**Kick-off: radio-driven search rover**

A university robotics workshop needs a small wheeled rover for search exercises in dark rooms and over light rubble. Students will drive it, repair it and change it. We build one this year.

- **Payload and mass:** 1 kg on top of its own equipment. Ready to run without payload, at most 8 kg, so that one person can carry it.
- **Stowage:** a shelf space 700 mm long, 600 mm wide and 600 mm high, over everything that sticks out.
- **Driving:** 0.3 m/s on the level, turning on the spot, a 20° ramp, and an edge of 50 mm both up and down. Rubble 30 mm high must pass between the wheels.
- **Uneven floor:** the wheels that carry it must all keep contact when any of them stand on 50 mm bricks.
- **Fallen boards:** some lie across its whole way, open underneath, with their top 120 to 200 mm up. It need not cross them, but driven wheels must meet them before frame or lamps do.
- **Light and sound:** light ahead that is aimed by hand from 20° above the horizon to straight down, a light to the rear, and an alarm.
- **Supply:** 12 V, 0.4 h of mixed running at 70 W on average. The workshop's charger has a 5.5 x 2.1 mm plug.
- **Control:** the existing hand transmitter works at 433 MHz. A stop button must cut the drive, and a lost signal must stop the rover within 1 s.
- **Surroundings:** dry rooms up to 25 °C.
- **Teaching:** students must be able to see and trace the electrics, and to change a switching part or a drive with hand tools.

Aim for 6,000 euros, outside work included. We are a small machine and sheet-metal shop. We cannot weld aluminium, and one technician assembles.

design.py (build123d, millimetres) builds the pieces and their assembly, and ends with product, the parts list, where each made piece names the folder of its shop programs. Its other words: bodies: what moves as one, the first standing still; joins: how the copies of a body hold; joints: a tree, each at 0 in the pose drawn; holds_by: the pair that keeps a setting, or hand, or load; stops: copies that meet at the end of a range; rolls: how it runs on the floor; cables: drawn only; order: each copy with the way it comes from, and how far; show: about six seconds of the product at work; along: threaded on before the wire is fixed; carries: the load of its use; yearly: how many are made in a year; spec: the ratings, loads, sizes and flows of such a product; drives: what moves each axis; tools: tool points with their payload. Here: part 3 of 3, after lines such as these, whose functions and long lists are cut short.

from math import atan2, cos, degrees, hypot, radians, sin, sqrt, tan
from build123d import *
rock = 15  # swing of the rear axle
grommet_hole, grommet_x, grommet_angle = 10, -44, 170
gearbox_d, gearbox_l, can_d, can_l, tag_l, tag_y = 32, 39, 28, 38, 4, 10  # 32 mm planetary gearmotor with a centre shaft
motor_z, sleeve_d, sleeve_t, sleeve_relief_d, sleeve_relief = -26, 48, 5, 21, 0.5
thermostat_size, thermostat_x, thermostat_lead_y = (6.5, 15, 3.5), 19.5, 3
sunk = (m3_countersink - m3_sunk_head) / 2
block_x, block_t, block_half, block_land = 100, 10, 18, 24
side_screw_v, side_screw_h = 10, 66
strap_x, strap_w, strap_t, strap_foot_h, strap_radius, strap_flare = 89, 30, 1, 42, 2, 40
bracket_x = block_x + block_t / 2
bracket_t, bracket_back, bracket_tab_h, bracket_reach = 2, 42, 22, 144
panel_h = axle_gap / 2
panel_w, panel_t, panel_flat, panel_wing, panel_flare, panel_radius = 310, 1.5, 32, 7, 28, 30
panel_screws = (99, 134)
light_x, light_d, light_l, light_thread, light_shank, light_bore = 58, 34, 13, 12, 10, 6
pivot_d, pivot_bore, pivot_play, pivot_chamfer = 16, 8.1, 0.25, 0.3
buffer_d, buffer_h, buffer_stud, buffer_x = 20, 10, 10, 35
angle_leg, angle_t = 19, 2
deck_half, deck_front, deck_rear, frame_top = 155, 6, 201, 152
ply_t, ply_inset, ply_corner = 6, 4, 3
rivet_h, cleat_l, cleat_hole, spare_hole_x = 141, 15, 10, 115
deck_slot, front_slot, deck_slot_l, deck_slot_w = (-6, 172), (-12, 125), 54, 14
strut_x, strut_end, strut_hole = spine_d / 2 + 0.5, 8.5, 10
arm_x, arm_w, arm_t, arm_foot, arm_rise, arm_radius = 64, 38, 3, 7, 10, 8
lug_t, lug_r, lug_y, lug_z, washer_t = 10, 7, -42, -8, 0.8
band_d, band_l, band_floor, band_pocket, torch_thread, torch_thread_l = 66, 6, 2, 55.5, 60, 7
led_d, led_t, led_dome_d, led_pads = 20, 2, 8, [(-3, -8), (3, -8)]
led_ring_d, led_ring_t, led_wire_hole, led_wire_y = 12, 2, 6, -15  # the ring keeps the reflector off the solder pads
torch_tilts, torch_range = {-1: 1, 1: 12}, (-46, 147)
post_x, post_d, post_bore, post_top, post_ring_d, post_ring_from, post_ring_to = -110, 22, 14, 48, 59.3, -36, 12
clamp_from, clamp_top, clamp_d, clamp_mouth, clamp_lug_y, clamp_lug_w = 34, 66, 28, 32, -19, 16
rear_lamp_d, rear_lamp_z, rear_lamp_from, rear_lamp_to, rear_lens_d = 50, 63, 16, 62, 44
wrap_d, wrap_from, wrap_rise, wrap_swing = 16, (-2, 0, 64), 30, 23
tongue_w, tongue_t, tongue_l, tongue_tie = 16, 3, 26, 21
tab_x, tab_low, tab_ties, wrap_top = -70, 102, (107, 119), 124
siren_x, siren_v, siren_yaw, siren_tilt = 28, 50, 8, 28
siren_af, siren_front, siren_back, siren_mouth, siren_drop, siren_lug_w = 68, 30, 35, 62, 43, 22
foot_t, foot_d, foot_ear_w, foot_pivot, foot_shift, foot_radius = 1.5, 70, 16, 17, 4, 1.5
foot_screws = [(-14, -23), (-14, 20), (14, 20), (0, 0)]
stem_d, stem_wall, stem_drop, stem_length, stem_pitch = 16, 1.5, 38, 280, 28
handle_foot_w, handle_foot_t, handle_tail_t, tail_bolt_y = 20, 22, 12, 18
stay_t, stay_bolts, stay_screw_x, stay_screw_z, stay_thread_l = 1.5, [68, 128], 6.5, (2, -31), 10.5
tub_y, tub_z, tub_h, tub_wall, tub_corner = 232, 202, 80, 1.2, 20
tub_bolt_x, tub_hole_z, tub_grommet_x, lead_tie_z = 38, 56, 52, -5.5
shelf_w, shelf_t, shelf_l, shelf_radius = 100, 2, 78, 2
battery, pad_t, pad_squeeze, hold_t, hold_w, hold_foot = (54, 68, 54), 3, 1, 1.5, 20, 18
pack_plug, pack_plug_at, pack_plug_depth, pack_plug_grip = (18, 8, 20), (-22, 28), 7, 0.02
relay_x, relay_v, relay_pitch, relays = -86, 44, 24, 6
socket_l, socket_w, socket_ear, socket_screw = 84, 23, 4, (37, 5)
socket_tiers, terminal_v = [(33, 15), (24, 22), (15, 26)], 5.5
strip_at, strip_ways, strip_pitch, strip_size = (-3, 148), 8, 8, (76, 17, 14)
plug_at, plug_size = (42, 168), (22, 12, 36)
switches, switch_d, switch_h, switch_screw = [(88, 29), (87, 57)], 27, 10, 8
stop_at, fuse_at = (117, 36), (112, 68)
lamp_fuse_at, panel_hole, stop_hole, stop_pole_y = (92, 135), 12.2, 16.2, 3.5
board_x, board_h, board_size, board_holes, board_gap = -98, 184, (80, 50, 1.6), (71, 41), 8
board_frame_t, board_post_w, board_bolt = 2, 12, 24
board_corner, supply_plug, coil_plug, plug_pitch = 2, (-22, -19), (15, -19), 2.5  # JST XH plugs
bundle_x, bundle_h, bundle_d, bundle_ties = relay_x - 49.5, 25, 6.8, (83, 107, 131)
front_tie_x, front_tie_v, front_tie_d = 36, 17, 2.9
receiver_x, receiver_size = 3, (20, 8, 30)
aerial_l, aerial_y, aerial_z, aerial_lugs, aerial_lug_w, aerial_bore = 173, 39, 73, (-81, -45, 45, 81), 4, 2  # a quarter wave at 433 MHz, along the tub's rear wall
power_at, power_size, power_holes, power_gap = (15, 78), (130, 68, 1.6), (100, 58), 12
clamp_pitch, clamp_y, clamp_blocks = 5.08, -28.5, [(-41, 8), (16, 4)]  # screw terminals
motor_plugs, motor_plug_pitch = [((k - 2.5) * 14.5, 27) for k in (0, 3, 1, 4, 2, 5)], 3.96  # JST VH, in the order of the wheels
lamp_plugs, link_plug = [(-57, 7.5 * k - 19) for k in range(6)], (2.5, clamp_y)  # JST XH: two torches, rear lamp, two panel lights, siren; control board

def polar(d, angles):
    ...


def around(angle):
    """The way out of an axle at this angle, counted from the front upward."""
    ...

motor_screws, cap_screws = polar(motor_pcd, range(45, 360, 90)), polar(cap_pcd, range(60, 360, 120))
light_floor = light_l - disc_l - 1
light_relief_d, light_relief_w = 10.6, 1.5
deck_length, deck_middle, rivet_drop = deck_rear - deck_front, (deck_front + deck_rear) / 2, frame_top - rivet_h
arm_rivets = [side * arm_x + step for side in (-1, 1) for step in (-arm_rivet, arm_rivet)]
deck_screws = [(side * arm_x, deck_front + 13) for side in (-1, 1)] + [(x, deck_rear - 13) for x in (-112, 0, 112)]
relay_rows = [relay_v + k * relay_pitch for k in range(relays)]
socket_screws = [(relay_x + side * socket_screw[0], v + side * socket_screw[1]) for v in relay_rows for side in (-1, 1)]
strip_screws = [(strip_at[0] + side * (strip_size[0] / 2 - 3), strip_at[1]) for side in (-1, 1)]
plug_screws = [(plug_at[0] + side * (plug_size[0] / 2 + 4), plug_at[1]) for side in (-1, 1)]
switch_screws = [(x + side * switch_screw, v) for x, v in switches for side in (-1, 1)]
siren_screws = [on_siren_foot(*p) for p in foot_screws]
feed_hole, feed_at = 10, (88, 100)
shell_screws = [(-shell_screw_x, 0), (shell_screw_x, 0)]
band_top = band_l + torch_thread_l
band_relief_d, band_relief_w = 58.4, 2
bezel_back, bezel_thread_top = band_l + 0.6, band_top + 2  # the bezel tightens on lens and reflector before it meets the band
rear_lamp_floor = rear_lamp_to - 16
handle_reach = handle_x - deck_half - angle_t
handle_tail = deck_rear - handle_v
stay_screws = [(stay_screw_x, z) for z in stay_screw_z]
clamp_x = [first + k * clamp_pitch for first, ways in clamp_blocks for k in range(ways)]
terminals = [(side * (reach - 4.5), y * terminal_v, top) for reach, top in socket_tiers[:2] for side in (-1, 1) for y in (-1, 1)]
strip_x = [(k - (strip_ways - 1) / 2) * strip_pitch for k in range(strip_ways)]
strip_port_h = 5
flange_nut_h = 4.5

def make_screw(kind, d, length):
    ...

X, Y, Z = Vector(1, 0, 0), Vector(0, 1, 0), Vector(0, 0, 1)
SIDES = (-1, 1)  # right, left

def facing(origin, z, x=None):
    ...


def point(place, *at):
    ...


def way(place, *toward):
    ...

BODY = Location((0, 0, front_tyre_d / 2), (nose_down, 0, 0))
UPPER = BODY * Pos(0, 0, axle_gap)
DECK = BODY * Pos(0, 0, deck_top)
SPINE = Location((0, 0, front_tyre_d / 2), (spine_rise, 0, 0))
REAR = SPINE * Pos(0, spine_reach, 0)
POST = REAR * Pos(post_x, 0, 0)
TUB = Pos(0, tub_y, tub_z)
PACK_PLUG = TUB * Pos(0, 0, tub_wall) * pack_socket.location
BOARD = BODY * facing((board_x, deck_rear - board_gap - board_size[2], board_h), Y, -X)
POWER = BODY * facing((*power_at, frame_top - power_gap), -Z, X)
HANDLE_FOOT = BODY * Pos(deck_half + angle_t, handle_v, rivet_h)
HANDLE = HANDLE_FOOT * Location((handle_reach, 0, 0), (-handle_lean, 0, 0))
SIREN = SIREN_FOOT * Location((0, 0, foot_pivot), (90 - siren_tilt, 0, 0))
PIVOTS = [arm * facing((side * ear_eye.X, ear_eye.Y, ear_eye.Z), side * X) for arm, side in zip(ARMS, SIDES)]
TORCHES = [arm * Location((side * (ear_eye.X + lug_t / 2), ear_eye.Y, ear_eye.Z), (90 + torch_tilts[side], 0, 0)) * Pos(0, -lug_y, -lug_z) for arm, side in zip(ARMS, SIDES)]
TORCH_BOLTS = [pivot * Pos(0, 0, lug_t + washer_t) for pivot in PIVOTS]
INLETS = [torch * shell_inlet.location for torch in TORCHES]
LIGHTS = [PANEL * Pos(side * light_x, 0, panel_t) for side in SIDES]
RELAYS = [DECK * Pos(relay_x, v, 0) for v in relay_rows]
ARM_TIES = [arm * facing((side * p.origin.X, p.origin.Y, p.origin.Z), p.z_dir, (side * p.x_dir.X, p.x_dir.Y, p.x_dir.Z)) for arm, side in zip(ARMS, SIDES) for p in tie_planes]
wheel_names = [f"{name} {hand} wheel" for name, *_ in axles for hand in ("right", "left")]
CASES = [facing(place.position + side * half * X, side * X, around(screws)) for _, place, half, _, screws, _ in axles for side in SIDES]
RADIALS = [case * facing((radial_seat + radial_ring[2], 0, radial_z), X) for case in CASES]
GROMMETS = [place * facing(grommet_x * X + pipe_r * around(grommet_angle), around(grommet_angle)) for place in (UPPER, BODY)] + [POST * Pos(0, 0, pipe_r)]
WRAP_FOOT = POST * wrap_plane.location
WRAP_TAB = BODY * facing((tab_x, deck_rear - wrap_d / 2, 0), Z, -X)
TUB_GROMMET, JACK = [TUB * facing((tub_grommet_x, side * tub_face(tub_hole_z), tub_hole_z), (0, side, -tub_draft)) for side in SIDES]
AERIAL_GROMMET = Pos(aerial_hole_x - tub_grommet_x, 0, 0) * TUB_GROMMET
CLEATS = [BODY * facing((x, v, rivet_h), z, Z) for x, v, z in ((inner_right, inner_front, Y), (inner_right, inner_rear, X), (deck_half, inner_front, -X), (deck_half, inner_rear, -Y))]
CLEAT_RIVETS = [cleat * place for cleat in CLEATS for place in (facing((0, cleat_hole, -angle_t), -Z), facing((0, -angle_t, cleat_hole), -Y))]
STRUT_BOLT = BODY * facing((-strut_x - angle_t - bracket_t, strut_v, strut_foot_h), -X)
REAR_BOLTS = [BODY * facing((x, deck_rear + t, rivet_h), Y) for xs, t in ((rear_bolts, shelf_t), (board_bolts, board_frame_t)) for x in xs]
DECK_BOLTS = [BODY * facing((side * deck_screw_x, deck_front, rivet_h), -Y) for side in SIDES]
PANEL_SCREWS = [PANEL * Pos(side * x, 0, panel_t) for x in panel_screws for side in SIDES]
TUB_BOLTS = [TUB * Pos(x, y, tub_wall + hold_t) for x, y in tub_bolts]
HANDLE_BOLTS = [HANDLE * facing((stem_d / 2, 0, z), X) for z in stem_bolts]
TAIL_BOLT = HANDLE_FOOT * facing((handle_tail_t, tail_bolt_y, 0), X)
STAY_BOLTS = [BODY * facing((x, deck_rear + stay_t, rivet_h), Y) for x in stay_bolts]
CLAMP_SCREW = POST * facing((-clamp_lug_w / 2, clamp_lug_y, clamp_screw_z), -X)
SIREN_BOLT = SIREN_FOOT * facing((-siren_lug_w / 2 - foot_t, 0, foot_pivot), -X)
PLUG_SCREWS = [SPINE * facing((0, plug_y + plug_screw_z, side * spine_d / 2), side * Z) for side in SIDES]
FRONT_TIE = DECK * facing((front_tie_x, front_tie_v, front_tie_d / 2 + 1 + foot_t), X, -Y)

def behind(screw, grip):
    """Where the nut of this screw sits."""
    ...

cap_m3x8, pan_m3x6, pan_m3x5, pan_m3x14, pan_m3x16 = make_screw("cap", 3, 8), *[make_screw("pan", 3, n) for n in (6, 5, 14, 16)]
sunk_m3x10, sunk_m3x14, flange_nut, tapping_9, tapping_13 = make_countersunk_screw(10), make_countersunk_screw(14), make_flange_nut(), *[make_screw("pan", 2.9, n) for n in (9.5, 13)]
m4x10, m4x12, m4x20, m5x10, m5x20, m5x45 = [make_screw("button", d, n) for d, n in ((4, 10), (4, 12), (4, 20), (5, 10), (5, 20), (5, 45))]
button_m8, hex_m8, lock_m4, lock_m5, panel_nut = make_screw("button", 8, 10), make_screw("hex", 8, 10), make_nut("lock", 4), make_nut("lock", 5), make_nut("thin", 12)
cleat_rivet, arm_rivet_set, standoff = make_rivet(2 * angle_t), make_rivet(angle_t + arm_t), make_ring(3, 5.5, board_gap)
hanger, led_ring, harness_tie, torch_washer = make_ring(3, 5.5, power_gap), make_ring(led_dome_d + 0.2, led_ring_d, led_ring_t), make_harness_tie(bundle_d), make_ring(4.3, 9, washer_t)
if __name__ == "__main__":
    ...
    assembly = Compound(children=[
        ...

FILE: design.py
        *[place * lock_m5 for place in (behind(STRUT_BOLT, 2 * (strut_x + angle_t + bracket_t)), behind(HANDLE_BOLTS[0], stem_d / 2 + handle_reach + angle_t), behind(HANDLE_BOLTS[1], stem_d / 2 + handle_reach), behind(SIREN_BOLT, siren_lug_w + 2 * foot_t))],  # Nut M5
        *[BODY * facing((side * panel_screws[0], block_half + strap_t, panel_h), Y) * m4x10 for side in SIDES],  # Strap screw
        *[BODY * facing((side * (bracket_x + bracket_t), v, side_screw_h), side * X) * m4x10 for side in SIDES for v in (-side_screw_v, side_screw_v)],  # Bracket screw
        *[place * m4x10 for place in PANEL_SCREWS],  # Panel screw
        *[place * m4x10 for place in DECK_BOLTS],  # Deck bolt
        *[place * m4x12 for place in REAR_BOLTS],  # Rear bolt
        *[place * m4x12 for place in TUB_BOLTS],  # Tub bolt
        *[place * m4x20 for place in TORCH_BOLTS],  # Torch bolt
        *[place * Pos(0, 0, lug_t) * torch_washer for place in PIVOTS],  # Torch washer
        CLAMP_SCREW * make_screw("button", 4, 40),  # Clamp screw-1
        *[place * m4x10 for place in STAY_BOLTS],  # Stay bolt
        *[HANDLE_FOOT * facing((x, handle_tail + stay_t, z), Y) * m5x10 for x, z in stay_screws],  # Stay screw
        TAIL_BOLT * m4x20,  # Foot bolt-1
        *[behind(place, grip) * lock_m4 for places, grip in ((PANEL_SCREWS[2:], panel_t + bracket_t), (DECK_BOLTS, angle_t + bracket_t), (REAR_BOLTS[:2], shelf_t + 2 * angle_t), (REAR_BOLTS[2:], board_frame_t + angle_t), (TUB_BOLTS, hold_t + tub_wall + shelf_t), (TORCH_BOLTS, washer_t + lug_t + arm_t), ([CLAMP_SCREW], clamp_lug_w),
                                                            (STAY_BOLTS, stay_t + angle_t), ([TAIL_BOLT], handle_tail_t + angle_t)) for place in places],  # Nut M4
        *[place * cleat_rivet for place in CLEAT_RIVETS],  # Cleat rivet
        *[BODY * facing((x, deck_front - arm_t, rivet_h), -Y) * arm_rivet_set for x in arm_rivets],  # Arm rivet
        *[DECK * Pos(x, v, -sunk) * sunk_m3x14 for x, v in deck_screws],  # Deck screw
        *[DECK * Pos(x, v, foot_t) * pan_m3x14 for x, v in siren_screws],  # Siren screw
        *[DECK * Pos(x, v, socket_ear) * pan_m3x16 for x, v in socket_screws + strip_screws + plug_screws],  # Socket screw
        *[behind(DECK * Pos(x, v, 0), grip) * flange_nut for places, grip in ((deck_screws, ply_t + angle_t), (siren_screws + socket_screws + strip_screws + plug_screws, ply_t)) for x, v in places],  # Flange nut
        *[place * Pos(x, y, band_floor) * tapping_9 for place in TORCHES for x, y in shell_screws],  # Shell screw
        *[BODY * facing((x, v, frame_top), -Z) * tapping_13 for x, v in switch_screws],  # Switch screw
    ])

# ================= Wiring =================
# Supply: the 12.8 V pack reaches the pack plug, the battery plug, the 15 A fuse and the main switch (Switch-2); its minus goes to the power board. Every clamp of the strip and the board takes one wire.
# Drive rail, 2 A on the level, 6.4 A at rated torque, 10.2 A at the limit: main switch, the stop button's first pole, power board, the make contacts of relays 1 to 4 (front poles only), in 1.5 mm2.
#   Relays 1 and 2 reverse the three right motors through ways 1 and 2, relays 3 and 4 the three left ones through ways 3 and 4. Their break contacts are joined, so idle motors are shorted.
#   The break contacts return through way 7 and the power board's chopper, which ramps every start over 0.3 s and gives a slow speed of a quarter.
#   Each motor has its own keyed plug, shunt and 1.5 A resettable fuse on the power board, leads of 0.75 mm2, a thermal protector on its winding, and in its red lead a thermostat on the motor sleeve.
#   A 15 V suppressor diode from each of the four motor lines to minus takes the motors' current while a contact is in transit, and holds the lines between -2 and 21 V.
#   The chopper holds the most loaded motor to 1.7 A (it would stall at 2.5 A), which is the peak torque, and shuts off after 3 s at that limit until the command is taken back.
# Lamp rail, 2.3 A at most: main switch and the 4 A lamp fuse, which feeds way 8, Switch-1 and the stop button's second pole. Every wire thinner than the motors' lies behind this fuse, or behind the pack's own charge fuse.
#   Lamps, 0.8 A: relay 5 through way 5, or Switch-1 by hand; two torches, two panel lights and the rear lamp have a keyed plug each on the power board.
#   Siren, 1 A: relay 6 through way 6 to its plug.
#   Logic, 0.5 A: the stop button's second pole feeds both boards. The control board makes 5 V for its controller, the receiver and the tilt sensor, sinks the six relay coils, 75 mA each, and asks for the slow speed by a third wire.
# So the stop button cuts the drive rail and drops all relays, which shorts the motors; its release starts both controllers afresh.
# The controller must see a neutral command before its first move, pause 0.3 s before it reverses a side, drop all relays 0.5 s after the signal is lost, and refuse forward drive while the tilt sensor shows the rover more than 35 degrees nose up; the programs are not part of this design.
# The motors have no brakes and no encoders.
# Motor leads are soldered to the tags, red on the marked one, and 15 mm behind them pass a keyed two-pole plug for 5 A, at most 35 mm long. They have 170 mm to spare in the tube, so that a cartridge draws out with its plug; the spare length and the plugs' housings are left undrawn
# Two spare motors, one of each gearing, come with the rover, each with its half of the plug and on a motor sleeve with its thermostat; they are left undrawn and are not among the pieces below
RED, BLACK, GREEN, BLUE = "#d0202a plastic", "black plastic", "#12a07c plastic", "#2a6fd6 plastic"
feed_d, motor_wire_d, lamp_wire_d, coil_wire_d = 3, 2, 1.4, 1.2


def cable(finish, d, steps):
    return {"d": d, "finish": finish, "through": [[body, [round(v, 2) for v in spot], [round(v, 3) for v in toward.normalized()]] for body, spot, toward in steps]}


def wire(finish, d, *corners):
    """A wire along these corners, each a point or (body, point), with every corner rounded as far as its legs allow."""
    bodies, spots = zip(*[c if isinstance(c, tuple) else ("frame", c) for c in corners])
    legs = [b - a for a, b in zip(spots, spots[1:])]
    needs = [0, *[tan(radians(a.get_angle(b)) / 2) + 1e-3 for a, b in zip(legs, legs[1:])], 0]
    radii = [leg.length / (p + q) for leg, p, q in zip(legs, needs, needs[1:])]
    through = [(bodies[0], spots[0], legs[0])]
    for k in range(1, len(legs)):
        trim = min(radii[k - 1], radii[k], 10 * d) * needs[k]
        through += [(bodies[k], spots[k] - legs[k - 1].normalized() * trim, legs[k - 1]), (bodies[k], spots[k] + legs[k].normalized() * trim, legs[k])]
    through.append((bodies[-1], spots[-1], legs[-1]))
    kept = [step for step, after in zip(through, through[1:]) if (after[1] - step[1]).length > 0.5] + through[-1:]
    return cable(finish, d, kept)


def on_deck(x, v, up):
    return point(DECK, x, v, up)


def terminal(row, side, tier, pole, out=0, up=0):
    """On a relay socket's screw, or so far out from it and above it."""
    reach, top = socket_tiers[tier]
    return point(RELAYS[row], side * (reach - 2 + out), pole * terminal_v, top + 1.6 + up)


def port(number, side, out=0, up=0, aside=0):
    """At the mouth of a way of the strip, in front (-1) or behind (1)."""
    return on_deck(strip_at[0] + strip_x[number - 1] + aside, strip_at[1] + side * (strip_size[1] / 2 + out), strip_port_h + up)


def up_the_slot(number, aside):
    """From under the deck through the rear slot into a way of the strip."""
    out = deck_slot[1] - strip_at[1] - strip_size[1] / 2
    return [port(number, 1, out + 2, -34, aside), port(number, 1, out + 2, 0, aside), port(number, 1)]


HAND, LOGIC, RETURN, MINUS, DRIVE_OUT, DRIVE_IN = range(7, 13)  # clamps of the power board; 1 to 6 face the same ways of the strip


def into_clamp(number, out=20):
    return [point(POWER, clamp_x[number - 1], clamp_y - y, power_size[2] + 4) for y in (out, 0)]


def into_socket(plug, aside, depth):
    """Up into a plug on the power board, so far aside from its first pin."""
    return [point(POWER, plug[0] + aside, plug[1], power_size[2] + z) for z in (depth, 0)]


def lamp_socket(k, pole, depth=24):
    return into_socket(lamp_plugs[k], -plug_pitch * (pole > 0), depth)


def jumpers(finish, d, rows, side, tier, pole, out):
    return [wire(finish, d, terminal(a, side, tier, pole), terminal(a, side, tier, pole, out + 2 * (a % 2), 2), terminal(a + 1, side, tier, pole, out + 2 * (a % 2), 2), terminal(a + 1, side, tier, pole)) for a in rows]


def board_plug(x, y, out):
    return point(BOARD, x, y, board_size[2] + out)


def into_plug(plug, pin):
    return [board_plug(plug[0] - plug_pitch * pin, plug[1], out) for out in (32, 0)]


motor_back = motor_z - gearbox_l - can_l - tag_l
# The spiral wrap has 170 mm free between its ties, which stand 123 to 153 mm apart as the axle rocks. It swings inboard and under the tub, and clears it over the whole rock.
# Its wires are taped up to its bore under the ties, so that no pull reaches a tag or plug; the tape is left undrawn
wrap = [*[("rear axle", point(WRAP_FOOT, 0, 0, z), way(WRAP_FOOT, 0, 0, 1)) for z in (0, tongue_tie + 2)],
        ("rear axle", Vector(-67, 262, 171.5), Vector(8, -7, -0.5)), ("frame", Vector(-55, 183, 185), Vector(-7, -10, 6.5)),
        *[("frame", point(WRAP_TAB, 0, 0, h), way(WRAP_TAB, 0, 0, 1)) for h in (tab_ties[0] - 2, wrap_top)]]


def wrapped(finish, d, angle, before, after):
    """One of the six wires in the spiral wrap, at this angle round its middle, with its corners before and after it."""
    lane = [(body, point(facing(spot, toward, Z.cross(toward)), *polar(wrap_d / 2, [angle])[0], 0), toward) for body, spot, toward in wrap]
    (body, first, into), (_, last, out) = lane[0], lane[-1]
    parts = (wire(finish, d, *before, (body, first - 6 * into), (body, first)), cable(finish, d, lane[1:-1]), wire(finish, d, last, last + 8 * out, last + way(BODY, 0, -24, 7), *after))
    return {**parts[0], "through": [step for part in parts for step in part["through"]]}


def on_case(k, *at):
    return "rear axle" if k > 3 else "frame", point(CASES[k], *at)


def from_thermostat(k, pole, out):
    """Along the motor to so far behind it."""
    return [on_case(k, thermostat_x, pole * SIDES[k % 2] * thermostat_lead_y, z) for z in (motor_z - thermostat_size[2], motor_back - out)]


def from_tag(k, pole, out):
    return [on_case(k, 0, pole * SIDES[k % 2] * tag_y, z) for z in (motor_back, motor_back - out)]


def motor_lead(k, pole):
    """The black lead ends on the motor's tag, the red one on its thermostat."""
    side, finish, out = SIDES[k % 2], RED if pole < 0 else BLACK, 12 if k > 3 else 8
    start = from_tag(k, pole, out) if pole > 0 else [*from_thermostat(k, 1, 0), on_case(k, 0, -side * tag_y / 2, motor_back - out)]
    plug = into_socket(motor_plugs[k], motor_plug_pitch * (pole > 0), 38 + 3 * k + pole)
    if k < 4:
        place, hole = (UPPER, BODY)[k // 2], around(grommet_angle)
        return wire(finish, motor_wire_d, *start, *[point(place, *((grommet_x + 1.2 * side) * X + r * hole + 1.2 * pole * Z)) for r in (6, 42 + 2 * side)], *plug)
    across, high = pole * (3 + 1.5 * side), gearbox_d / 2 + 1.5
    over = [(x, across, pivot_d) for x in (20, -20)] + [(-58, across, high)] if side > 0 else [(-48, across, high + 1.5)]
    rise = [(post_x + 12, 1.3 * pole, high), *[(post_x + 1.2 * side, 1.3 * pole, z) for z in (high, post_top - 8)]]
    return wrapped(finish, motor_wire_d, 180 + 60 * (2 * (k % 2) + (pole > 0)), start + [("rear axle", point(REAR, *spot)) for spot in over + rise], [on_deck(-60 + 2 * pole, 116, -64 - 3 * side), *plug])


def relay_lead(row, finish, d):
    """From a relay's common contact round the back of the row to its way of the strip."""
    x, up = bundle_x + feed_d * (0.5 - row % 2), bundle_h + feed_d * (row // 2 - 0.5)
    rise = 34 + 3 * row
    lead_out = [terminal(row, -1, 1, -1), on_deck(x, relay_rows[row] - terminal_v, up), *[on_deck(x, v, up) for v in bundle_ties if v > relay_rows[row]]]
    return wire(finish, d, *lead_out, on_deck(x, 179.5, up), on_deck(relay_x - 14, 179.5, rise + 8), on_deck(relay_x + 24, 179.5, rise + 28), port(row + 1, 1, 27, 30), port(row + 1, 1, 20), port(row + 1, 1))


def coil_lead(row, pole, finish, pin):
    """From a relay's coil along the deck's edge to the board's seven-way plug."""
    x, low = relay_x - 55 - 1.3 * row * (pole < 0) / 2, 2 + 1.3 * row
    return wire(finish, coil_wire_d, terminal(row, -1, 0, pole), terminal(row, -1, 0, pole, relay_x - 31 - x), on_deck(x, relay_rows[row] + 16, low), on_deck(x - 4, 190, low + 8), board_plug(50, pin - 6, 30), *into_plug(coil_plug, pin))


def torch_lead(k, pole):
    """Up the front slot, along the deck, up the back of an arm through both ties, in a loop of 115 mm of which the steepest tilt takes 76, through the shell's grommet and tie, and through the heat sink to a pad on the LED's front."""
    body, low, high = f"{('right', 'left')[k]} torch", ARM_TIES[2 * k], ARM_TIES[2 * k + 1]
    up = way(low, 0, 1, 0) * (1 if way(low, 0, 1, 0).Z > 0 else -1)
    lane = lambda tie, along: point(tie, pole * 1.2, 0, -1.2) + up * along
    step, slot_v = 3.2 * k + 0.8 * pole, front_slot[1] - 3
    along = [(step - 40, slot_v, -44), (step - 27, slot_v + 1, 14), (lane_x + step, 96, 1.5), (lane_x + step, front_tie_v + 0.8 * pole, 1.5)]
    tied = [point(FRONT_TIE, -0.75 * pole, 0, z) for z in (-14, 12)] * k
    loop = [lane(high, 14), PIVOTS[k].position + Vector(SIDES[k] * 26, 27 + pole, -3), *[(body, point(INLETS[k], *spot)) for spot in ((SIDES[k] * 24, pole, 18), (0.75 * pole, 0, 16), (0.75 * pole, 0, -12))]]
    pad, top = led_pads[pole > 0], band_floor + led_t
    inside = [*[(0.75 * pole, led_wire_y, z) for z in (-5, band_floor - 0.4, top + 3.8)], (*pad, top + 0.9)]
    return wire(GREEN if pole < 0 else BLACK, lamp_wire_d, *lamp_socket(k, pole)[::-1], *[on_deck(*spot) for spot in along], *tied, on_deck(SIDES[k] * (60 - pole), deck_front + 4 - pole, 2),
                lane(low, -12), *loop, *[(body, point(TORCHES[k], *spot)) for spot in inside])


def light_lead(k, pole):
    start = [point(LIGHTS[k], pole * 0.9, 0, z) for z in (light_floor, -70)]
    return wire(GREEN if pole < 0 else BLACK, lamp_wire_d, *start, *lamp_socket(3 + k, pole, 56))


def rear_lamp_lead(pole):
    hole = (rear_lamp_from + 14, rear_lamp_z - 4 + pole)
    spots = [(0, rear_lamp_floor, rear_lamp_z + pole), (0, *hole), (-33, *hole), (-32, 10, clamp_top + 2 + pole), (-16, 5 + pole, clamp_top + 3)]
    return wrapped(GREEN, lamp_wire_d, 90 - 30 * pole, [("rear axle", point(POST, *spot)) for spot in spots], lamp_socket(2, pole, 32))


def siren_lead(pole):
    back = [("siren", point(SIREN, pole * 2, siren_drop, -siren_back - out)) for out in (0, 14)]
    down = [on_deck(x + 0.8 * pole, front_slot[1] - 2, up) for x, up in ((9, 16), (16, -56))]
    return wire(RED if pole < 0 else BLACK, lamp_wire_d, *back, *down, *lamp_socket(5, pole, 34))


def link_lead(pin, finish):
    """From the power board up the rear slot to the control board."""
    slot = [on_deck(deck_slot[0] - 21, deck_slot[1] + 1.5 * (pin - 1), up) for up in (-46, 24)]
    return wire(finish, lamp_wire_d, *into_socket(link_plug, plug_pitch * pin, 26)[::-1], *slot, board_plug(-56, -8 + 1.5 * pin, 32), *into_plug(supply_plug, pin))


def aerial_lead():
    """Screened 50 ohm cable, 1.13 mm, from the receiver round the board's edge into the tub. There its screen ends, and its core runs on as the aerial, away from motors, chopper and frame."""
    down = [point(BOARD, *spot) for spot in ((receiver_size[0] / 2 - receiver_x, 38, -4), (16, 38, -4), (20, 28, -4), (38, 24, -4), (46, 0, -4), (46, -20, 0), (44, -24, 20))]
    inside = [point(TUB, -aerial_l / 2 - back, aerial_y, aerial_z) for back in (16, 0)]
    return wire(BLUE, coil_wire_d, *down, *[point(AERIAL_GROMMET, 0, 0, out) for out in (14, -20)], *inside)


def switch_tag(k, angle, out=0):
    x, v = polar(switch_d + 2 * out, [angle])[0]
    return on_deck(switches[k][0] + x, switches[k][1] + v, 3.5)


def tag(at, side, drop, back=0):
    return on_deck(at[0] + 3 * side, at[1] + back, -drop)


def stop_tag(pole, side, drop):
    """The first pole (1) lies behind the second (-1); the wires lean rearward."""
    return [tag(stop_at, side, drop, pole * stop_pole_y + 6), tag(stop_at, side, 27, pole * stop_pole_y)]


def through_feed_hole(x, v, low):
    return [on_deck(feed_at[0] + x, feed_at[1] + v, up) for up in (-low, 9)]


def battery_lead(pole):
    top, hole = [point(PACK_PLUG, 3.5 + 2 * pole, 0, out) for out in (0, pack_plug[2] + 38)], [point(TUB_GROMMET, 0, 0, out) + 2 * pole * X for out in (-40, lead_tie_z, 20)]
    above = on_deck(plug_at[0] + 5 * pole, plug_at[1], plug_size[2])
    return wire(RED if pole < 0 else BLACK, feed_d, *top, point(TUB, 78, -3, 46 + 2 * pole), *hole, on_deck(plug_at[0] + 5 * pole, 215, plug_size[2] + 18), above + way(BODY, 0, 0, 18), above)


def plug_tail(pole, x):
    """From the battery plug down the rear slot."""
    out = [on_deck(plug_at[0] + 5 * pole, plug_at[1] + plug_size[1] / 2 + v, 8) for v in (0, 19 + 3 * pole)]
    return [*out, on_deck(x + 8, 192 + 3 * pole, 24), on_deck(x, deck_slot[1] + 1, 18), on_deck(x, deck_slot[1] - 1, -30 + 4 * pole)]


lane_x = relay_x + socket_l / 2 + 5
cables = [
    *[battery_lead(pole) for pole in SIDES],
    *[wire(colour, lamp_wire_d, point(JACK, 0, 0, -13) + pole * X, point(JACK, 0, 0, -30) + pole * X, point(TUB, 66, -8, 24 + pole), *[point(PACK_PLUG, pole - 5, 0, out) for out in (pack_plug[2] + 22, 0)]) for pole, colour in zip(SIDES, (RED, BLACK))],
    wire(RED, feed_d, *plug_tail(-1, -3), on_deck(fuse_at[0] - 3, 118, -54), tag(fuse_at, -1, 52), tag(fuse_at, -1, 31)),
    wire(BLACK, feed_d, *plug_tail(1, 5), *into_clamp(MINUS, 32)),
    wire(RED, feed_d, tag(fuse_at, 1, 31), tag(fuse_at, 1, 48), *through_feed_hole(2, 0, 48), on_deck(feed_at[0] + 2, feed_at[1] - 15, 9), switch_tag(1, 80)),
    wire(RED, feed_d, switch_tag(1, 105), on_deck(feed_at[0] - 2, feed_at[1] - 15, 9), *through_feed_hole(-2, 0, 40)[::-1], on_deck(stop_at[0] - 12, 72, -60), *stop_tag(1, -1, 52)),
    wire(RED, feed_d, *stop_tag(1, -1, 47)[::-1], on_deck(104, 106, -62), tag(lamp_fuse_at, 1, 54), tag(lamp_fuse_at, 1, 31)),
    wire(RED, feed_d, *stop_tag(1, 1, 52)[::-1], on_deck(118, 112, -68), on_deck(62, 150, -40), *into_clamp(DRIVE_IN, 36)),
    wire(RED, feed_d, *into_clamp(DRIVE_OUT, 24)[::-1], on_deck(22, 140, -42), *[on_deck(-35, front_slot[1], up) for up in (-40, 20)], terminal(3, 1, 0, -1, 20), terminal(3, 1, 0, -1)),
    *jumpers(RED, feed_d, range(3), 1, 0, -1, 22),
    wire(BLACK, feed_d, *into_clamp(RETURN, 26)[::-1], *up_the_slot(7, -4)),
    wire(BLACK, feed_d, port(7, -1), port(7, -1, 18), on_deck(-18, relay_rows[3] - terminal_v, 22), terminal(3, 1, 1, -1, 24), terminal(3, 1, 1, -1)),
    *jumpers(BLACK, feed_d, range(3), 1, 1, -1, 26),
    wire(RED, motor_wire_d, tag(lamp_fuse_at, -1, 31), tag(lamp_fuse_at, -1, 46), *up_the_slot(8, -9)),
    wire(RED, motor_wire_d, port(8, -1), port(8, -1, 14), on_deck(0, 128, 24), terminal(4, 1, 0, -1, 16, 2), terminal(4, 1, 0, -1)),
    *jumpers(RED, motor_wire_d, [4], 1, 0, -1, 10),
    wire(RED, lamp_wire_d, tag(lamp_fuse_at, -1, 31), tag(lamp_fuse_at, -1, 42), on_deck(98, 60, -46), *stop_tag(-1, -1, 42)),
    wire(RED, lamp_wire_d, *stop_tag(-1, -1, 38)[::-1], *through_feed_hole(0, 3, 38), on_deck(76, feed_at[1] - 4, 7), switch_tag(1, 150, 7), switch_tag(0, 150, 9), switch_tag(0, 150)),
    wire(GREEN, lamp_wire_d, switch_tag(0, 190), switch_tag(0, 190, 9), switch_tag(1, 180, 8), on_deck(74, feed_at[1] - 8, 7), *through_feed_hole(0, -3, 34)[::-1], on_deck(76, 142, -34), *into_clamp(HAND, 38)),
    wire(BLUE, lamp_wire_d, *stop_tag(-1, 1, 58)[::-1], on_deck(122, 116, -72), on_deck(40, 146, -34), *into_clamp(LOGIC, 32)),
    *[lead for row, (colour, d) in enumerate([(RED, feed_d), (BLACK, feed_d), (RED, feed_d), (BLACK, feed_d), (RED, motor_wire_d), (BLUE, motor_wire_d)])
      for lead in (relay_lead(row, colour, d), wire(colour, d, port(row + 1, -1), port(row + 1, -1, 13), *into_clamp(row + 1)))],
    *[coil_lead(row, -1, BLUE if row % 2 else BLACK, row + 1) for row in range(relays)],
    coil_lead(relays - 1, 1, RED, 0),
    *jumpers(RED, motor_wire_d, range(relays - 1), -1, 0, 1, 14),
    *[link_lead(pin, colour) for pin, colour in enumerate((RED, BLACK, BLUE))],
    aerial_lead(), wire(BLUE, coil_wire_d, *[point(TUB, x, aerial_y, aerial_z) for x in (-aerial_l / 2, 0, aerial_l / 2)]),  # the receiver's aerial; its far end is open
    *[motor_lead(k, pole) for k in range(6) for pole in SIDES],
    *[wire(RED, motor_wire_d, *from_thermostat(k, -1, 8), *from_tag(k, -1, 8)[::-1]) for k in range(6)],
    cable("#8f949a plastic", wrap_d, wrap),
    *[lead(k, pole) for lead in (torch_lead, light_lead) for k in range(2) for pole in SIDES],
    *[lead(pole) for lead in (rear_lamp_lead, siren_lead) for pole in SIDES],
]


# ================= The product =================
def n(name, *numbers):
    return [f"{name}-{k}" for k in numbers]


def span(name, first, last):
    return n(name, *range(first, last + 1))


def listed(vector):
    return [round(v, 4) for v in vector]


def put(copies, toward=None, travel=40):
    return {"put": copies} if toward is None else {"put": copies, "from": listed(toward), "travel": travel}


def made(name, material, finish, **more):
    return {name: {"folder": name.lower().replace(" ", "_"), "material": material, "finish": finish, **more}}


def bought(name, sold_as, finish=None, material=None, grams=None, **more):
    return {name: {"bought": sold_as, **{key: value for key, value in (("finish", finish), ("material", material), ("grams", grams)) if value}, **more}}


def thread(d, pitch, start, end, male=False):
    return {"male": male, "d": d, "pitch": pitch, "from": listed(start), "to": listed(end)}


def in_cartridge(k):
    """The copies of one wheel's drive."""
    end, j = ("Front", k + 1) if k < 4 else ("Rear", k - 3)
    length, i = ("Short", k + 1) if k < 2 else ("Long", k - 1)
    names = {"motor": f"{end} gearmotor-{j}", "shaft": f"{end} gearmotor shaft-{j}", "wheel": f"{end} wheel-{j}", "tyre": f"{end} tyre-{j}", "axle": f"{length} axle-{i}", "spacer": f"{length} hub spacer-{i}"}
    for key, piece in (("sleeve", "Motor sleeve"), ("cap", "Bearing cap"), ("outer", "Bearing outer ring"), ("inner", "Bearing inner ring"), ("tail outer", "Tail bearing outer ring"), ("tail inner", "Tail bearing inner ring"),
                       ("thermostat", "Thermostat"), ("ring", "Key ring"), ("washer", "Wheel washer"), ("nut", "Wheel nut")):
        names[key] = f"{piece}-{k + 1}"
    return {**names, "motor screws": span("Motor screw", 4 * k + 1, 4 * k + 4), "cap screws": span("Cap screw", 3 * k + 1, 3 * k + 3), "radial": f"Sleeve screw-{j}" if k < 4 else f"Sleeve bolt-{j}"}


drives = [in_cartridge(k) for k in range(6)]
UP, BACK, ALONG = way(BODY, 0, 0, 1), way(BODY, 0, 1, 0), way(SPINE, 0, 1, 0)


def axis_of(place):
    return way(place, 0, 0, 1)


def screw_in(name, places, first=1, travel=25):
    return [put(n(name, first + k), axis_of(place), travel) for k, place in enumerate(places)]


def nut_on(name, places, first):
    return [put(n(name, first + k), -axis_of(place), 14) for k, place in enumerate(places)]


def cartridge_steps(k):
    """Both bearings are pressed on the bare axle, which stands on its own collar; everything after that slides together."""
    c, out = drives[k], SIDES[k % 2] * X
    return [
        {"group": f"axle {k + 1}", "steps": [put([c["axle"]]), put([c["outer"], c["inner"]], out, 90), put([c["tail outer"], c["tail inner"]], -out, 10)]},
        {"group": f"motor {k + 1}", "steps": [put([c["motor"], c["shaft"]]), put([c["sleeve"]], out, 20), put(c["motor screws"], out, 15), put([c["thermostat"]], -out, 85)]},
        {"group": f"cartridge {k + 1}", "steps": [put([c["cap"]]), put([f"@axle {k + 1}"], -out, 115), put([f"@motor {k + 1}"], -out, 20), put(c["cap screws"], out, 45)]},
        put([f"@cartridge {k + 1}"], out, 115), put([c["ring"]], axis_of(RADIALS[k]), 10), put([c["radial"]], axis_of(RADIALS[k]), 15),
    ]


def wheel_steps(k):
    c, out = drives[k], SIDES[k % 2] * X
    return [put([c["spacer"]], out, 90), {"group": f"wheel {k + 1}", "steps": [put([c["wheel"]]), put([c["tyre"]], out, 35)]}, put([f"@wheel {k + 1}"], out, 55), put([c["washer"]], out, 20), put([c["nut"]], out, 20)]


def torch_steps(k):
    j, beam = k + 1, axis_of(TORCHES[k])
    return [
        {"group": f"bezel {j}", "steps": [put(n("Torch bezel", j)), put(n("Torch lens", j), -beam), put(n("Reflector", j), -beam)]},
        {"group": f"torch {j}", "steps": [put(n("Torch shell", j)), put(n("Torch grommet", j + 2), axis_of(INLETS[k]), 10), {"put": n("Lead tie", j + 1), "in_place": "tied"},
                                          put(n("Torch heat sink", j), beam, 20), put(n("Torch grommet", j), beam, 20), put(n("Shell screw", 2 * j - 1, 2 * j), beam, 25), put(n("Torch LED", j), beam, 20), put(n("LED ring", j), beam, 20), put([f"@bezel {j}"], beam, 20)]},
        put([f"@torch {j}"], beam, 40), *screw_in("Torch washer", [PIVOTS[k]], j, 10), *screw_in("Torch bolt", [PIVOTS[k]], j), *nut_on("Nut M4", [PIVOTS[k]], 10 + j),
    ]


# Screws in tapped metal go in with thread locker. Wheel nuts get 3 N m, which the nylon hubs bear, and tie bolts 2 N m: 2 kN on 250 mm2 of pipe wall under the spacer, or 8 MPa.
# The pivot bolt gets 15 N m: 9.4 kN on the 131 mm2 of each end of the pivot sleeve, or 72 MPa in cheeks that yield at 193.
order = [
    put(n("Lower tube", 1)), put(n("Tube grommet", 2), axis_of(GROMMETS[1]), 10),
    {"group": "spine", "steps": [
        put(n("Spine saddle", 1)), put(n("Saddle pin", 1, 2), -ALONG, 25), put(n("Spine", 1), ALONG, 25), put(n("Saddle pin", 3), axis_of(SPINE), 15),
        put(n("Spine plug", 1), ALONG, 25), *screw_in("Plug screw", PLUG_SCREWS, 1, 15), put(n("Yoke pin", 1, 2), ALONG, 15)]},
    put(["@spine"], ALONG, 30), put(n("Strut sleeve", 1), X, 55),
    put(n("Tube spacer", 1, 2), UP), put(n("Tie pad", 1), -X, 100), put(n("Tie pad", 2), X, 100), put(n("Tie bolt", 1, 2), -UP, 75), put(n("Dowel", 1, 2), UP, 15), put(n("Upper tube", 1), UP), put(n("Tube grommet", 1), axis_of(GROMMETS[0]), 10),
    *[step for k, side in enumerate(SIDES) for step in (put(n("Tube strap", k + 1), side * X, 110), put(n("Strap screw", k + 1), BACK, 15), put(n(("Right deck bracket", "Left deck bracket")[k], 1), side * X, 90), put(n("Bracket screw", 2 * k + 1, 2 * k + 2), side * X, 15))],
    *[step for k in range(4) for step in cartridge_steps(k)],
    {"group": "rear axle", "steps": [
        put(n("Rear tube", 1)), put(n("Axle sleeve", 1), X, 235), put(n("Pivot bush", 1), -ALONG, 15), put(n("Pivot bush", 2), ALONG, 15), put(n("Pivot sleeve", 1), ALONG, 70), put(n("Lamp post", 1), -X, 85), put(n("Tube grommet", 3), axis_of(POST), 30),
        *cartridge_steps(4), *cartridge_steps(5)]},
    {"group": "yoke", "steps": [put(n("Yoke", 1)), put(n("Buffer", 1, 2), -axis_of(REAR), 75), put(n("Buffer nut", 1, 2), axis_of(REAR), 15)]},
    put(["@yoke"], ALONG, 15), put(["@rear axle"], -axis_of(REAR), 60), put(n("Pivot washer", 1), ALONG, 10), put(n("Pivot bolt", 1), ALONG, 95),
    put(n("Deck strut", 1), UP, 20), put(n("Deck strut", 2), UP, 20), *screw_in("Strut bolt", [STRUT_BOLT], 1, 70), *nut_on("Nut M5", [STRUT_BOLT], 1),
    {"group": "deck", "steps": [
        put(n("Front edging", 1)), put(n("Right edging", 1), -X), put(n("Rear edging", 1), BACK), put(n("Left edging", 1), X), put(span("Corner cleat", 1, len(CLEATS)), -UP, 25), *screw_in("Cleat rivet", CLEAT_RIVETS, 1, 10),
        put(n("Right lamp arm", 1) + n("Left lamp arm", 1), -BACK), put(span("Arm rivet", 1, 4), -BACK, 10), put(n("Deck", 1), UP, 12), put(span("Deck screw", 1, len(deck_screws)), UP, 20),
        put(n("Switch", 1) + n("Switch button", 1), UP, 15), put(n("Switch", 2) + n("Switch button", 2), UP, 15), put(span("Switch screw", 1, 4), -UP, 25),
        put(span("Standoff screw", 1, 4), UP, 15), put(span("Long standoff", 1, 4), -UP, 15),
        put(n("Stop button", 1) + n("Fuse holder", 1) + n("Lamp fuse holder", 1), UP), put(n("Stop nut", 1) + n("Panel nut", 3, 4), -UP, 35),
        put(span("Relay socket", 1, relays) + n("Terminal strip", 1) + n("Battery plug", 1) + n("Siren bracket", 1), UP), put(span("Socket screw", 1, 2 * relays + 4) + span("Siren screw", 1, len(foot_screws)), UP),
        put(span("Flange nut", 1, len(deck_screws + siren_screws + socket_screws + strip_screws + plug_screws)), -UP, 20),
        put(n("Power board", 1), -UP, 20), put(span("Power board screw", 1, 4), -UP, 15)]},
    put(["@deck"], UP, 45), *screw_in("Deck bolt", DECK_BOLTS, 1, 15), *nut_on("Nut M4", DECK_BOLTS, 3),
    put(n("Tub shelf", 1), BACK, 20), *screw_in("Rear bolt", REAR_BOLTS[:2], 1, 15), *nut_on("Nut M4", REAR_BOLTS[:2], 5),
    {"group": "panel", "steps": [put(n("Front panel", 1)), put(n("Light bezel", 1, 2), -BACK, 15), put(n("Panel nut", 1, 2), BACK, 15), put(n("Disc lamp", 1, 2), -BACK, 15)]},
    put(["@panel"], -BACK), put(span("Panel screw", 1, 4), -BACK, 15), put(n("Nut M4", 1, 2), BACK, 10),
    put(span("Terminal screw", 1, relays * len(terminals)), UP, 15),
    *[put(n("Relay", k + 1) + n("Relay cover", k + 1), UP, 15) for k in range(relays)],
    {"group": "board", "steps": [put(n("Control board", 1)), put(n("Receiver", 1), -BACK, 10), put(n("Tilt sensor", 1), -BACK, 10), put(span("Standoff", 1, 4), BACK, 10), put(span("Board screw", 1, 4), -BACK, 10), put(n("Board frame", 1), BACK, 10), put(span("Board screw", 5, 8), BACK, 10)]},
    put(["@board"], BACK, 30), *screw_in("Rear bolt", REAR_BOLTS[2:], 3, 15), *nut_on("Nut M4", REAR_BOLTS[2:], 7),
    put(n("Siren", 1), UP), *screw_in("Siren bolt", [SIREN_BOLT], 1, 38), *nut_on("Nut M5", [SIREN_BOLT], 4),
    put(n("Handle foot", 1), X), *screw_in("Foot bolt", [TAIL_BOLT], 1, 30), *nut_on("Nut M4", [TAIL_BOLT], 16), put(n("Handle stay", 1), BACK, 15), put(n("Stay screw", 1, 2) + n("Stay bolt", 1, 2), BACK, 15), *nut_on("Nut M4", STAY_BOLTS, 14),
    {"group": "handle", "steps": [put(n("Handle stem", 1)), put(n("Stem plug", 1), -axis_of(HANDLE), 50), put(n("Grip", 1), axis_of(HANDLE), 180)]},
    put(["@handle"], X), *screw_in("Handle bolt", HANDLE_BOLTS, 1, 50), *nut_on("Nut M5", HANDLE_BOLTS, 2),
    {"group": "tub", "steps": [put(n("Tub", 1)), put(n("Tub grommet", 1) + n("Aerial grommet", 1), axis_of(TUB_GROMMET), 10), put(n("Charge socket", 1), axis_of(JACK), 20), *nut_on("Socket nut", [JACK], 1)]},
    put(["@tub"], Z, 30), put(n("Battery", 1), Z, 90), put(n("Battery pad", 1), Z), put(n("Battery strap", 1), Z, 90), put(n("Tub bolt", 1, 2), Z, 90), *nut_on("Nut M4", TUB_BOLTS, 9), put(n("Pack plug", 1), X, 12), put(n("Lid", 1), Z, 20),
    *torch_steps(0), *torch_steps(1), {"put": span("Arm tie", 1, 4) + span("Harness tie", 1, len(bundle_ties) + 1) + n("Lead tie", 1), "in_place": "tied"},
    {"group": "rear lamp", "steps": [put(n("Rear lamp housing", 1)), put(n("Disc lamp", 3), ALONG, 25), put(n("Rear lens", 1), ALONG, 10)]},
    put(["@rear lamp"], axis_of(REAR), 18), *screw_in("Clamp screw", [CLAMP_SCREW], 1, 45), put(n("Nut M4", 13), X, 28), {"put": n("Neck tie", 1) + n("Wrap tie", 1, 2), "in_place": "tied"},
    *[step for k in range(6) for step in wheel_steps(k)],
]

PAINT, ALU, SHEET, ACETAL = "#0b4fb4 paint", "aluminium 6061-T6", "aluminium 5052-H32", "acetal (POM)"
gearbox_threads = [thread(3, 0.5, (x, y, 0), (x, y, -6)) for x, y in motor_screws]
gearmotors = {end: f"gear motor 32 mm 12 V 8 W, {gearing} planetary gearbox for 2 N m steady and 6 N m momentary, 8 mm centre D shaft, with thermal protector and 100 nF across its tags"
              for end, gearing in (("Front", "60 rpm, 103:1"), ("Rear", "47 rpm, 132:1"))}
relay_name, switch_name = "plug-in relay, 12 V coil, two changeover poles of 10 A", "surface push-on push-off switch 12 V 16 A"

product = {
    "name": "Six-wheeled PVC-pipe search rover",
    "yearly": 1,
    "pieces": {
        **made("Front wheel", "PA12", PAINT), **made("Rear wheel", "PA12", PAINT),
        **made("Front tyre", "rubber NR", "#0d50b0 rubber"), **made("Rear tyre", "rubber NR", "#0d50b0 rubber"),
        **{key: value for name in ("Upper tube", "Lower tube", "Rear tube", "Axle sleeve", "Spine") for key, value in made(name, "PVC", PAINT).items()},
        **made("Spine saddle", "PVC", "grey plastic"), **made("Spine plug", ALU, "aluminium"),
        **made("Motor sleeve", ALU, "aluminium"), **made("Bearing cap", ALU, PAINT),
        **made("Short axle", "aluminium 7075-T6", "aluminium"), **made("Long axle", "aluminium 7075-T6", "aluminium"),
        **made("Short hub spacer", ALU, "aluminium"), **made("Long hub spacer", ALU, "aluminium"),
        **made("Tube spacer", ALU, "aluminium"), **made("Tie pad", ALU, "aluminium"), **made("Strut sleeve", ALU, "aluminium"), **made("Tube strap", SHEET, "#1477e0 paint"),
        **made("Left deck bracket", SHEET, "aluminium"), **made("Right deck bracket", SHEET, "aluminium"),
        **made("Front panel", "plywood", "beech"),
        **made("Light bezel", "PVC", "white plastic", threads=[thread(light_thread, 1, (0, 0, -light_shank), (0, 0, -light_relief_w), True)]),
        **made("Yoke", SHEET, "black paint"), **made("Pivot sleeve", ALU, "dark grey anodised aluminium"), **made("Pivot bush", ACETAL, "white plastic"),
        **{key: value for name in ("Front edging", "Rear edging", "Right edging", "Left edging", "Corner cleat", "Deck strut") for key, value in made(name, "aluminium 6063-T6", "aluminium").items()},
        **made("Deck", "plywood", "beech"),
        **made("Left lamp arm", ALU, "aluminium"), **made("Right lamp arm", ALU, "aluminium"),
        **made("Torch shell", "PA12", "black plastic"),
        **made("Torch heat sink", ALU, "#d9a514 anodised aluminium", threads=[thread(torch_thread, 1, (0, 0, band_top), (0, 0, band_l + band_relief_w), True)]),
        **made("Torch bezel", ACETAL, "black plastic", threads=[thread(torch_thread, 1, (0, 0, bezel_back), (0, 0, bezel_thread_top))]),
        **made("Reflector", "aluminium 1050-H14", "polished aluminium"), **made("Torch lens", "acrylic", "clear"),
        **made("Lamp post", "PA12", PAINT), **made("Rear lamp housing", "PA12", "black plastic"), **made("Rear lens", "acrylic", "clear"),
        **made("Siren bracket", "galvanised steel DX51D", "zinc steel"),
        **made("Handle stem", ALU, "dark grey paint"), **made("Handle foot", ALU, "aluminium"), **made("Stem plug", ACETAL, "black plastic"), **made("Handle stay", SHEET, "aluminium"),
        **made("Tub", "PETG", "#1486d2 plastic"), **made("Lid", "PETG", "#a4d05c plastic"), **made("Tub shelf", SHEET, "aluminium"), **made("Battery strap", SHEET, "aluminium"),
        **made("Control board", "FR4", "green"), **made("Power board", "FR4", "green"), **made("Board frame", SHEET, "aluminium"),
        **{key: value for end, name in gearmotors.items() for key, value in {**bought(f"{end} gearmotor", name, "steel", "steel", 205, threads=gearbox_threads), **bought(f"{end} gearmotor shaft", name, "steel", "steel", 10)}.items()},
        **bought("Thermostat", "bimetal thermostat 15 x 6.5 x 3.5 in an insulated case, opens at 55 C, 12 V 5 A, with two leads", "white plastic", "PBT", 1.5),
        **bought("Bearing outer ring", "BEARING 6801"), **bought("Bearing inner ring", "BEARING 6801"), **bought("Tail bearing outer ring", "BEARING 6802"), **bought("Tail bearing inner ring", "BEARING 6802"),
        **bought("Disc lamp", "LED disc lamp 25 mm 12 V 0.5 W", "white plastic", "PC", 4), **bought("Torch LED", "LED module 20 mm 12 V 3 W", "white plastic", "aluminium", 3),
        **bought("LED ring", "insulating washer 8.2 x 12 x 2", "white plastic", "PTFE", 0.3), **bought("Torch grommet", "rubber grommet for a 6 mm hole, 2 mm panel", "black rubber", "rubber", 0.2),
        **bought("Siren", "alarm siren 12 V 12 W", "black plastic", "ABS", 190),
        **bought("Grip", "perforated racket grip for a 16 mm shaft", "black rubber", "foam rubber", 40),
        **bought("Battery", "LiFePO4 battery pack 12.8 V 2.5 Ah, 30 A, with protection circuit, thermistor, and a charge input fused at 3 A", "#1d3f8f plastic", "PVC", 330),
        **bought("Pack plug", "keyed four-pole plug, 2 x 20 A and 2 x 5 A", "black plastic", "PA6", 4),
        **bought("Battery pad", "self-adhesive foam pad 38 x 20 x 3", "black rubber", "foam", 0.3),
        **bought("Charge socket", "JACK 5.5x2.1"), **bought("Socket nut", "jack nut M8 x 1", "steel", "brass", 1, threads=[thread(8, 1, (0, 0, 0), (0, 0, 2))]),
        **bought("Tub grommet", "rubber grommet for a 10 mm hole, 1.2 mm panel", "black rubber", "rubber", 0.4), **bought("Tube grommet", "rubber grommet for a 10 mm hole, 2.8 mm panel", "black rubber", "rubber", 0.5),
        **bought("Aerial grommet", "rubber grommet for a 6 mm hole, 1.2 mm panel", "black rubber", "rubber", 0.2),

        **bought("Relay socket", "relay socket with eight screw terminals, 10 A", "black plastic", "PA6", 26, threads=[thread(3, 0.5, (x, y, z), (x, y, z - 7)) for x, y, z in terminals]),
        **bought("Relay", relay_name, "steel", "steel", 28), **bought("Relay cover", relay_name, "clear", "PC", 5),
        **bought("Terminal strip", "terminal strip, 8 ways, 20 A", "black plastic", "PA6", 24), **bought("Battery plug", "keyed two-pole battery plug and panel socket, 20 A", "white plastic", "PA6", 10),
        **bought("Switch", switch_name, "white plastic", "ABS", 8), **bought("Switch button", switch_name, "dark grey plastic", "ABS", 2),
        **bought("Stop button", "latching stop button switch 16 mm, two break contacts of 12 V 16 A", "#e02a1c plastic", "PA6", 12, threads=[thread(16, 1, (0, 0, 0), (0, 0, -14), True)]),
        **{key: value for name, amps in (("Fuse holder", 15), ("Lamp fuse holder", 4))
           for key, value in bought(name, f"panel fuse holder 5 x 20 with {amps} A fuse", "black plastic", "PA6", 9, threads=[thread(12, 1, (0, 0, 0), (0, 0, -14), True)]).items()},
        **bought("Stop nut", "panel nut M16 x 1", "steel", "brass", 2.8, threads=[thread(16, 1, (0, 0, 0), (0, 0, 3))]),
        **bought("Panel nut", "panel nut M12 x 1", "steel", "brass", 2, threads=[thread(12, 1, (0, 0, 0), (0, 0, 3))]),
        **bought("Flange nut", "flanged nylon-insert lock nut M3", "zinc steel", "steel", 0.5, threads=[thread(3, 0.5, (0, 0, 0), (0, 0, flange_nut_h))]),
        **bought("Receiver", "433 MHz receiver module 5 V with a 50 ohm aerial socket", "black plastic", "ABS", 6),
        **bought("Tilt sensor", "three-axis accelerometer module 5 V, 20 x 15 x 3", "black plastic", "FR4", 1.5),
        **bought("Standoff", "brass standoff M3 x 8, tapped through", "brass", "brass", 1.1, threads=[thread(3, 0.5, (0, 0, 0), (0, 0, board_gap))]),
        **bought("Long standoff", "brass standoff M3 x 12, tapped through", "brass", "brass", 1.7, threads=[thread(3, 0.5, (0, 0, 0), (0, 0, power_gap))]),
        **bought("Arm tie", "cable tie 2 mm", "white plastic", "PA6", 0.2, flexible=True), **{key: value for name in ("Harness tie", "Lead tie", "Neck tie", "Wrap tie") for key, value in bought(name, "cable tie 2.5 mm", "white plastic", "PA6", 0.2, flexible=True).items()},
        **bought("Buffer", "rubber buffer 20 x 10 with an M5 x 10 stud", "black rubber", "rubber", 7, threads=[thread(5, 0.8, (0, 0, buffer_stud), (0, 0, 0), True)]),
        **{key: value for name in ("Dowel", "Yoke pin", "Saddle pin") for key, value in bought(name, "grooved pin ISO 8740 5 x 12", "steel", "steel", 1.8).items()},
        **bought("Wheel washer", "aluminium washer 8.4 x 30 x 3", PAINT, ALU, 5.3), **bought("Wheel nut", "ISO7040 M8", PAINT),
        **bought("Key ring", "aluminium spacer 8.2 x 12 x 3", "aluminium", ALU, 0.5), **bought("Sleeve screw", "ISO7380 M8x10", PAINT), **bought("Sleeve bolt", "ISO4017 M8x10", PAINT),
        **{name: {"bought": size, "finish": "zinc steel"} for size, names in {
            "ISO10642 M3x10": ["Motor screw", "Standoff screw"], "ISO4762 M3x8": ["Cap screw"], "ISO7045 M3x6": ["Terminal screw", "Power board screw"], "ISO7045 M3x5": ["Board screw"],
            "ISO7380 M4x10": ["Strap screw", "Bracket screw", "Panel screw", "Deck bolt", "Stay bolt", "Plug screw"], "ISO7380 M4x12": ["Rear bolt", "Tub bolt"], "ISO7380 M4x20": ["Torch bolt", "Foot bolt"], "ISO7380 M4x40": ["Clamp screw"],
            "ISO7380 M5x10": ["Stay screw"], "ISO7380 M5x20": ["Tie bolt"], "ISO7380 M5x45": ["Handle bolt"], "ISO7380 M5x35": ["Siren bolt"], "ISO4017 M5x70": ["Strut bolt"], "ISO4762 M8x90": ["Pivot bolt"],
            "ISO7089 M4": ["Torch washer"], "ISO7089 M8": ["Pivot washer"], "ISO10511 M4": ["Nut M4"], "ISO7040 M5": ["Nut M5", "Buffer nut"], "RIVET 3x4": ["Cleat rivet"], "RIVET 3x5": ["Arm rivet"],
            "ISO10642 M3x14": ["Deck screw"], "ISO7045 M3x14": ["Siren screw"], "ISO7045 M3x16": ["Socket screw"], "TAPPING 2.9x9.5": ["Shell screw"], "TAPPING 2.9x13": ["Switch screw"]}.items() for name in names},
    },
    "bodies": {
        "frame": n("Lower tube", 1),
        "rear axle": [*n("Rear tube", 1), *n("Axle sleeve", 1), *n("Pivot bush", 1, 2), *n("Lamp post", 1), *n("Rear lamp housing", 1), *n("Rear lens", 1), *n("Disc lamp", 3), *n("Clamp screw", 1), *n("Nut M4", 13), *n("Tube grommet", 3), *n("Neck tie", 1),
                      *[copy for c in drives[4:] for copy in (c["motor"], c["sleeve"], c["thermostat"], c["cap"], c["outer"], c["tail outer"], *c["motor screws"], *c["cap screws"], c["ring"], c["radial"])]],
        **{name: [c[key] for key in ("axle", "shaft", "inner", "tail inner", "spacer", "wheel", "tyre", "washer", "nut")] for name, c in zip(wheel_names, drives)},
        **{f"{hand} torch": [*[f"{piece}-{j}" for piece in ("Torch shell", "Torch heat sink", "Torch bezel", "Torch grommet", "Torch LED", "LED ring", "Reflector", "Torch lens")], *n("Shell screw", 2 * j - 1, 2 * j), *n("Torch grommet", j + 2), *n("Lead tie", j + 1)] for j, hand in ((1, "right"), (2, "left"))},
        "siren": n("Siren", 1),
    },
    "joins": [
        # Slow, gap-filling PVC cement: pins and bushes go in while it is wet, and set each joint's place and angle
        *[[a, b, "glue"] for a, b in (("Spine saddle-1", "Lower tube-1"), ("Spine-1", "Spine saddle-1"), ("Axle sleeve-1", "Rear tube-1"))],
        # Epoxy on the plug, the post, the grip and the tyres' beads, silicone on lamps and lens, heat-conducting adhesive under the LEDs and thermostats; the pad is self-adhesive
        *[[a, b, "glue"] for a, b in (("Spine plug-1", "Spine-1"), ("Lamp post-1", "Rear tube-1"), ("Grip-1", "Handle stem-1"), ("Disc lamp-1", "Light bezel-1"), ("Disc lamp-2", "Light bezel-2"), ("Disc lamp-3", "Rear lamp housing-1"),
                                      ("Rear lens-1", "Rear lamp housing-1"), ("Torch LED-1", "Torch heat sink-1"), ("Torch LED-2", "Torch heat sink-2"), ("Battery pad-1", "Battery-1"))],
        *[[c["tyre"], c["wheel"], "glue"] for c in drives], *[[c["thermostat"], c["sleeve"], "glue"] for c in drives],
        *[[c["shaft"], c["axle"], "glue"] for c in drives],  # removable retaining compound takes up the play of the D-shaped socket; the flat carries the torque
        *[[c[ring], c["axle"], "press"] for c in drives for ring in ("inner", "tail inner")],  # k5 seats, drawn at their nominal size
        *[[a, b, "press"] for a, b in (("Dowel-1", "Tube spacer-1"), ("Dowel-2", "Tube spacer-2"))],  # the pins grip by their grooves, which are left undrawn
        *[[pin, "Spine plug-1", "press"] for pin in n("Yoke pin", 1, 2)], *[[pin, "Spine saddle-1", "press"] for pin in n("Saddle pin", 1, 2, 3)],
        *[[bush, "Axle sleeve-1", "press"] for bush in n("Pivot bush", 1, 2)],  # the yoke's cheeks keep them in as well
        *[[f"Relay-{k}", f"Relay socket-{k}", "press"] for k in range(1, relays + 1)], ["Pack plug-1", "Battery-1", "press"],  # plugged into spring contacts and pulled out by hand
        *[[a, b, "snap"] for a, b in (("Lid-1", "Tub-1"), ("Tub grommet-1", "Tub-1"), ("Tube grommet-1", "Upper tube-1"), ("Tube grommet-2", "Lower tube-1"), ("Tube grommet-3", "Rear tube-1"), ("Aerial grommet-1", "Tub-1"),
                                      ("Torch grommet-1", "Torch heat sink-1"), ("Torch grommet-2", "Torch heat sink-2"), ("Torch grommet-3", "Torch shell-1"), ("Torch grommet-4", "Torch shell-2"))],
        ["Rear lamp housing-1", "Lamp post-1", "clamp"],
        ["Receiver-1", "Control board-1", "solder"], ["Tilt sensor-1", "Control board-1", "solder"],  # by their pins, which are left undrawn
        *[[f"Arm tie-{k + 1}", ("Right lamp arm-1", "Left lamp arm-1")[k // 2], "tie"] for k in range(4)],
        ["Neck tie-1", "Rear lamp housing-1", "tie"], *[[tie, "Board frame-1", "tie"] for tie in n("Wrap tie", 1, 2)],
    ],
    "joints": [
        # Uneven ground rocks the axle, so that all four lower wheels stay on it; on a flat floor it lies level.
        {"name": "rock", "type": "hinge", "on": "frame", "moves": "rear axle", "at": listed(REAR.position), "axis": listed(ALONG), "range": [-rock, rock], "holds_by": "load"},
        *[{"name": name, "type": "hinge", "on": "rear axle" if k > 3 else "frame", "moves": name, "at": listed(CASES[k].position), "axis": [1, 0, 0]} for k, name in enumerate(wheel_names)],
        *[{"name": f"{hand} torch tilt", "type": "hinge", "on": "frame", "moves": f"{hand} torch", "at": listed(PIVOTS[k].position), "axis": [1, 0, 0], "range": [torch_range[0] - torch_tilts[SIDES[k]], torch_range[1] - torch_tilts[SIDES[k]]], "holds_by": [f"Torch shell-{k + 1}", f"{hand.capitalize()} lamp arm-1"]} for k, hand in enumerate(("right", "left"))],
        {"name": "siren tilt", "type": "hinge", "on": "frame", "moves": "siren", "at": listed(SIREN.position), "axis": listed(way(SIREN, 1, 0, 0)), "range": [siren_tilt - 38, siren_tilt + 42], "holds_by": ["Siren-1", "Siren bracket-1"]},
    ],
    "stops": [{"joint": "rock", "at": rock, "between": ["Axle sleeve-1", "Buffer-1"]}, {"joint": "rock", "at": -rock, "between": ["Axle sleeve-1", "Buffer-2"]}],
    # The speeds are those without load; the peak is what the power board's limit of 1.7 A allows. The rated torque takes 1.06 A and leaves 9 W of heat.
    # By estimate the cap gives that off at 8 K/W, the motor's 80 cm2 to the air of the vented tube and to its wall at 9, the axle at 30: 3.7 K/W together.
    # In a room of 25 C the cap so reaches 53 C in the 23 minutes that a charge lasts at that torque, and would settle at 58. Its thermostat stops the motor at 55 C, short of the 60 C that the PVC seat bears.
    "drives": [{"joint": name, "by": [c["motor"], c["shaft"]], "rated": 1.6 if k > 3 else 1.2, "peak": 2.6 if k > 3 else 2, "speed": 282 if k > 3 else 360, "brake": False} for k, (name, c) in enumerate(zip(wheel_names, drives))],
    "tools": [{"on": "Deck-1", "at": listed(on_deck(0, deck_middle, 0)), "payload_kg": 1}],
    "rolls": {"along": [0, -1, 0], "wheels": [[name, c["tyre"]] for name, c in zip(wheel_names[2:], drives[2:])]},
    "carries": [{"on": ["Deck-1"], "newtons": 10}],
    "cables": cables,
    "order": order,
    "show": [
        {"light": True, "seconds": 0.5},
        {"move": {"roll": 440, "upper right wheel": 360, "upper left wheel": 360}, "seconds": 2},
        {"move": {"right torch tilt": 25, "left torch tilt": 25, "siren tilt": 20}, "seconds": 1.2},
        {"move": {"right torch tilt": -40, "left torch tilt": -50}, "seconds": 1.5},
        {"move": {"roll": 0, "upper right wheel": 0, "upper left wheel": 0, "right torch tilt": 0, "left torch tilt": 0, "siren tilt": 0}, "seconds": 2},
    ],
    "spec": {"grams": 7000, "volts": 12, "watts": 70, "run_hours": 0.4},
}
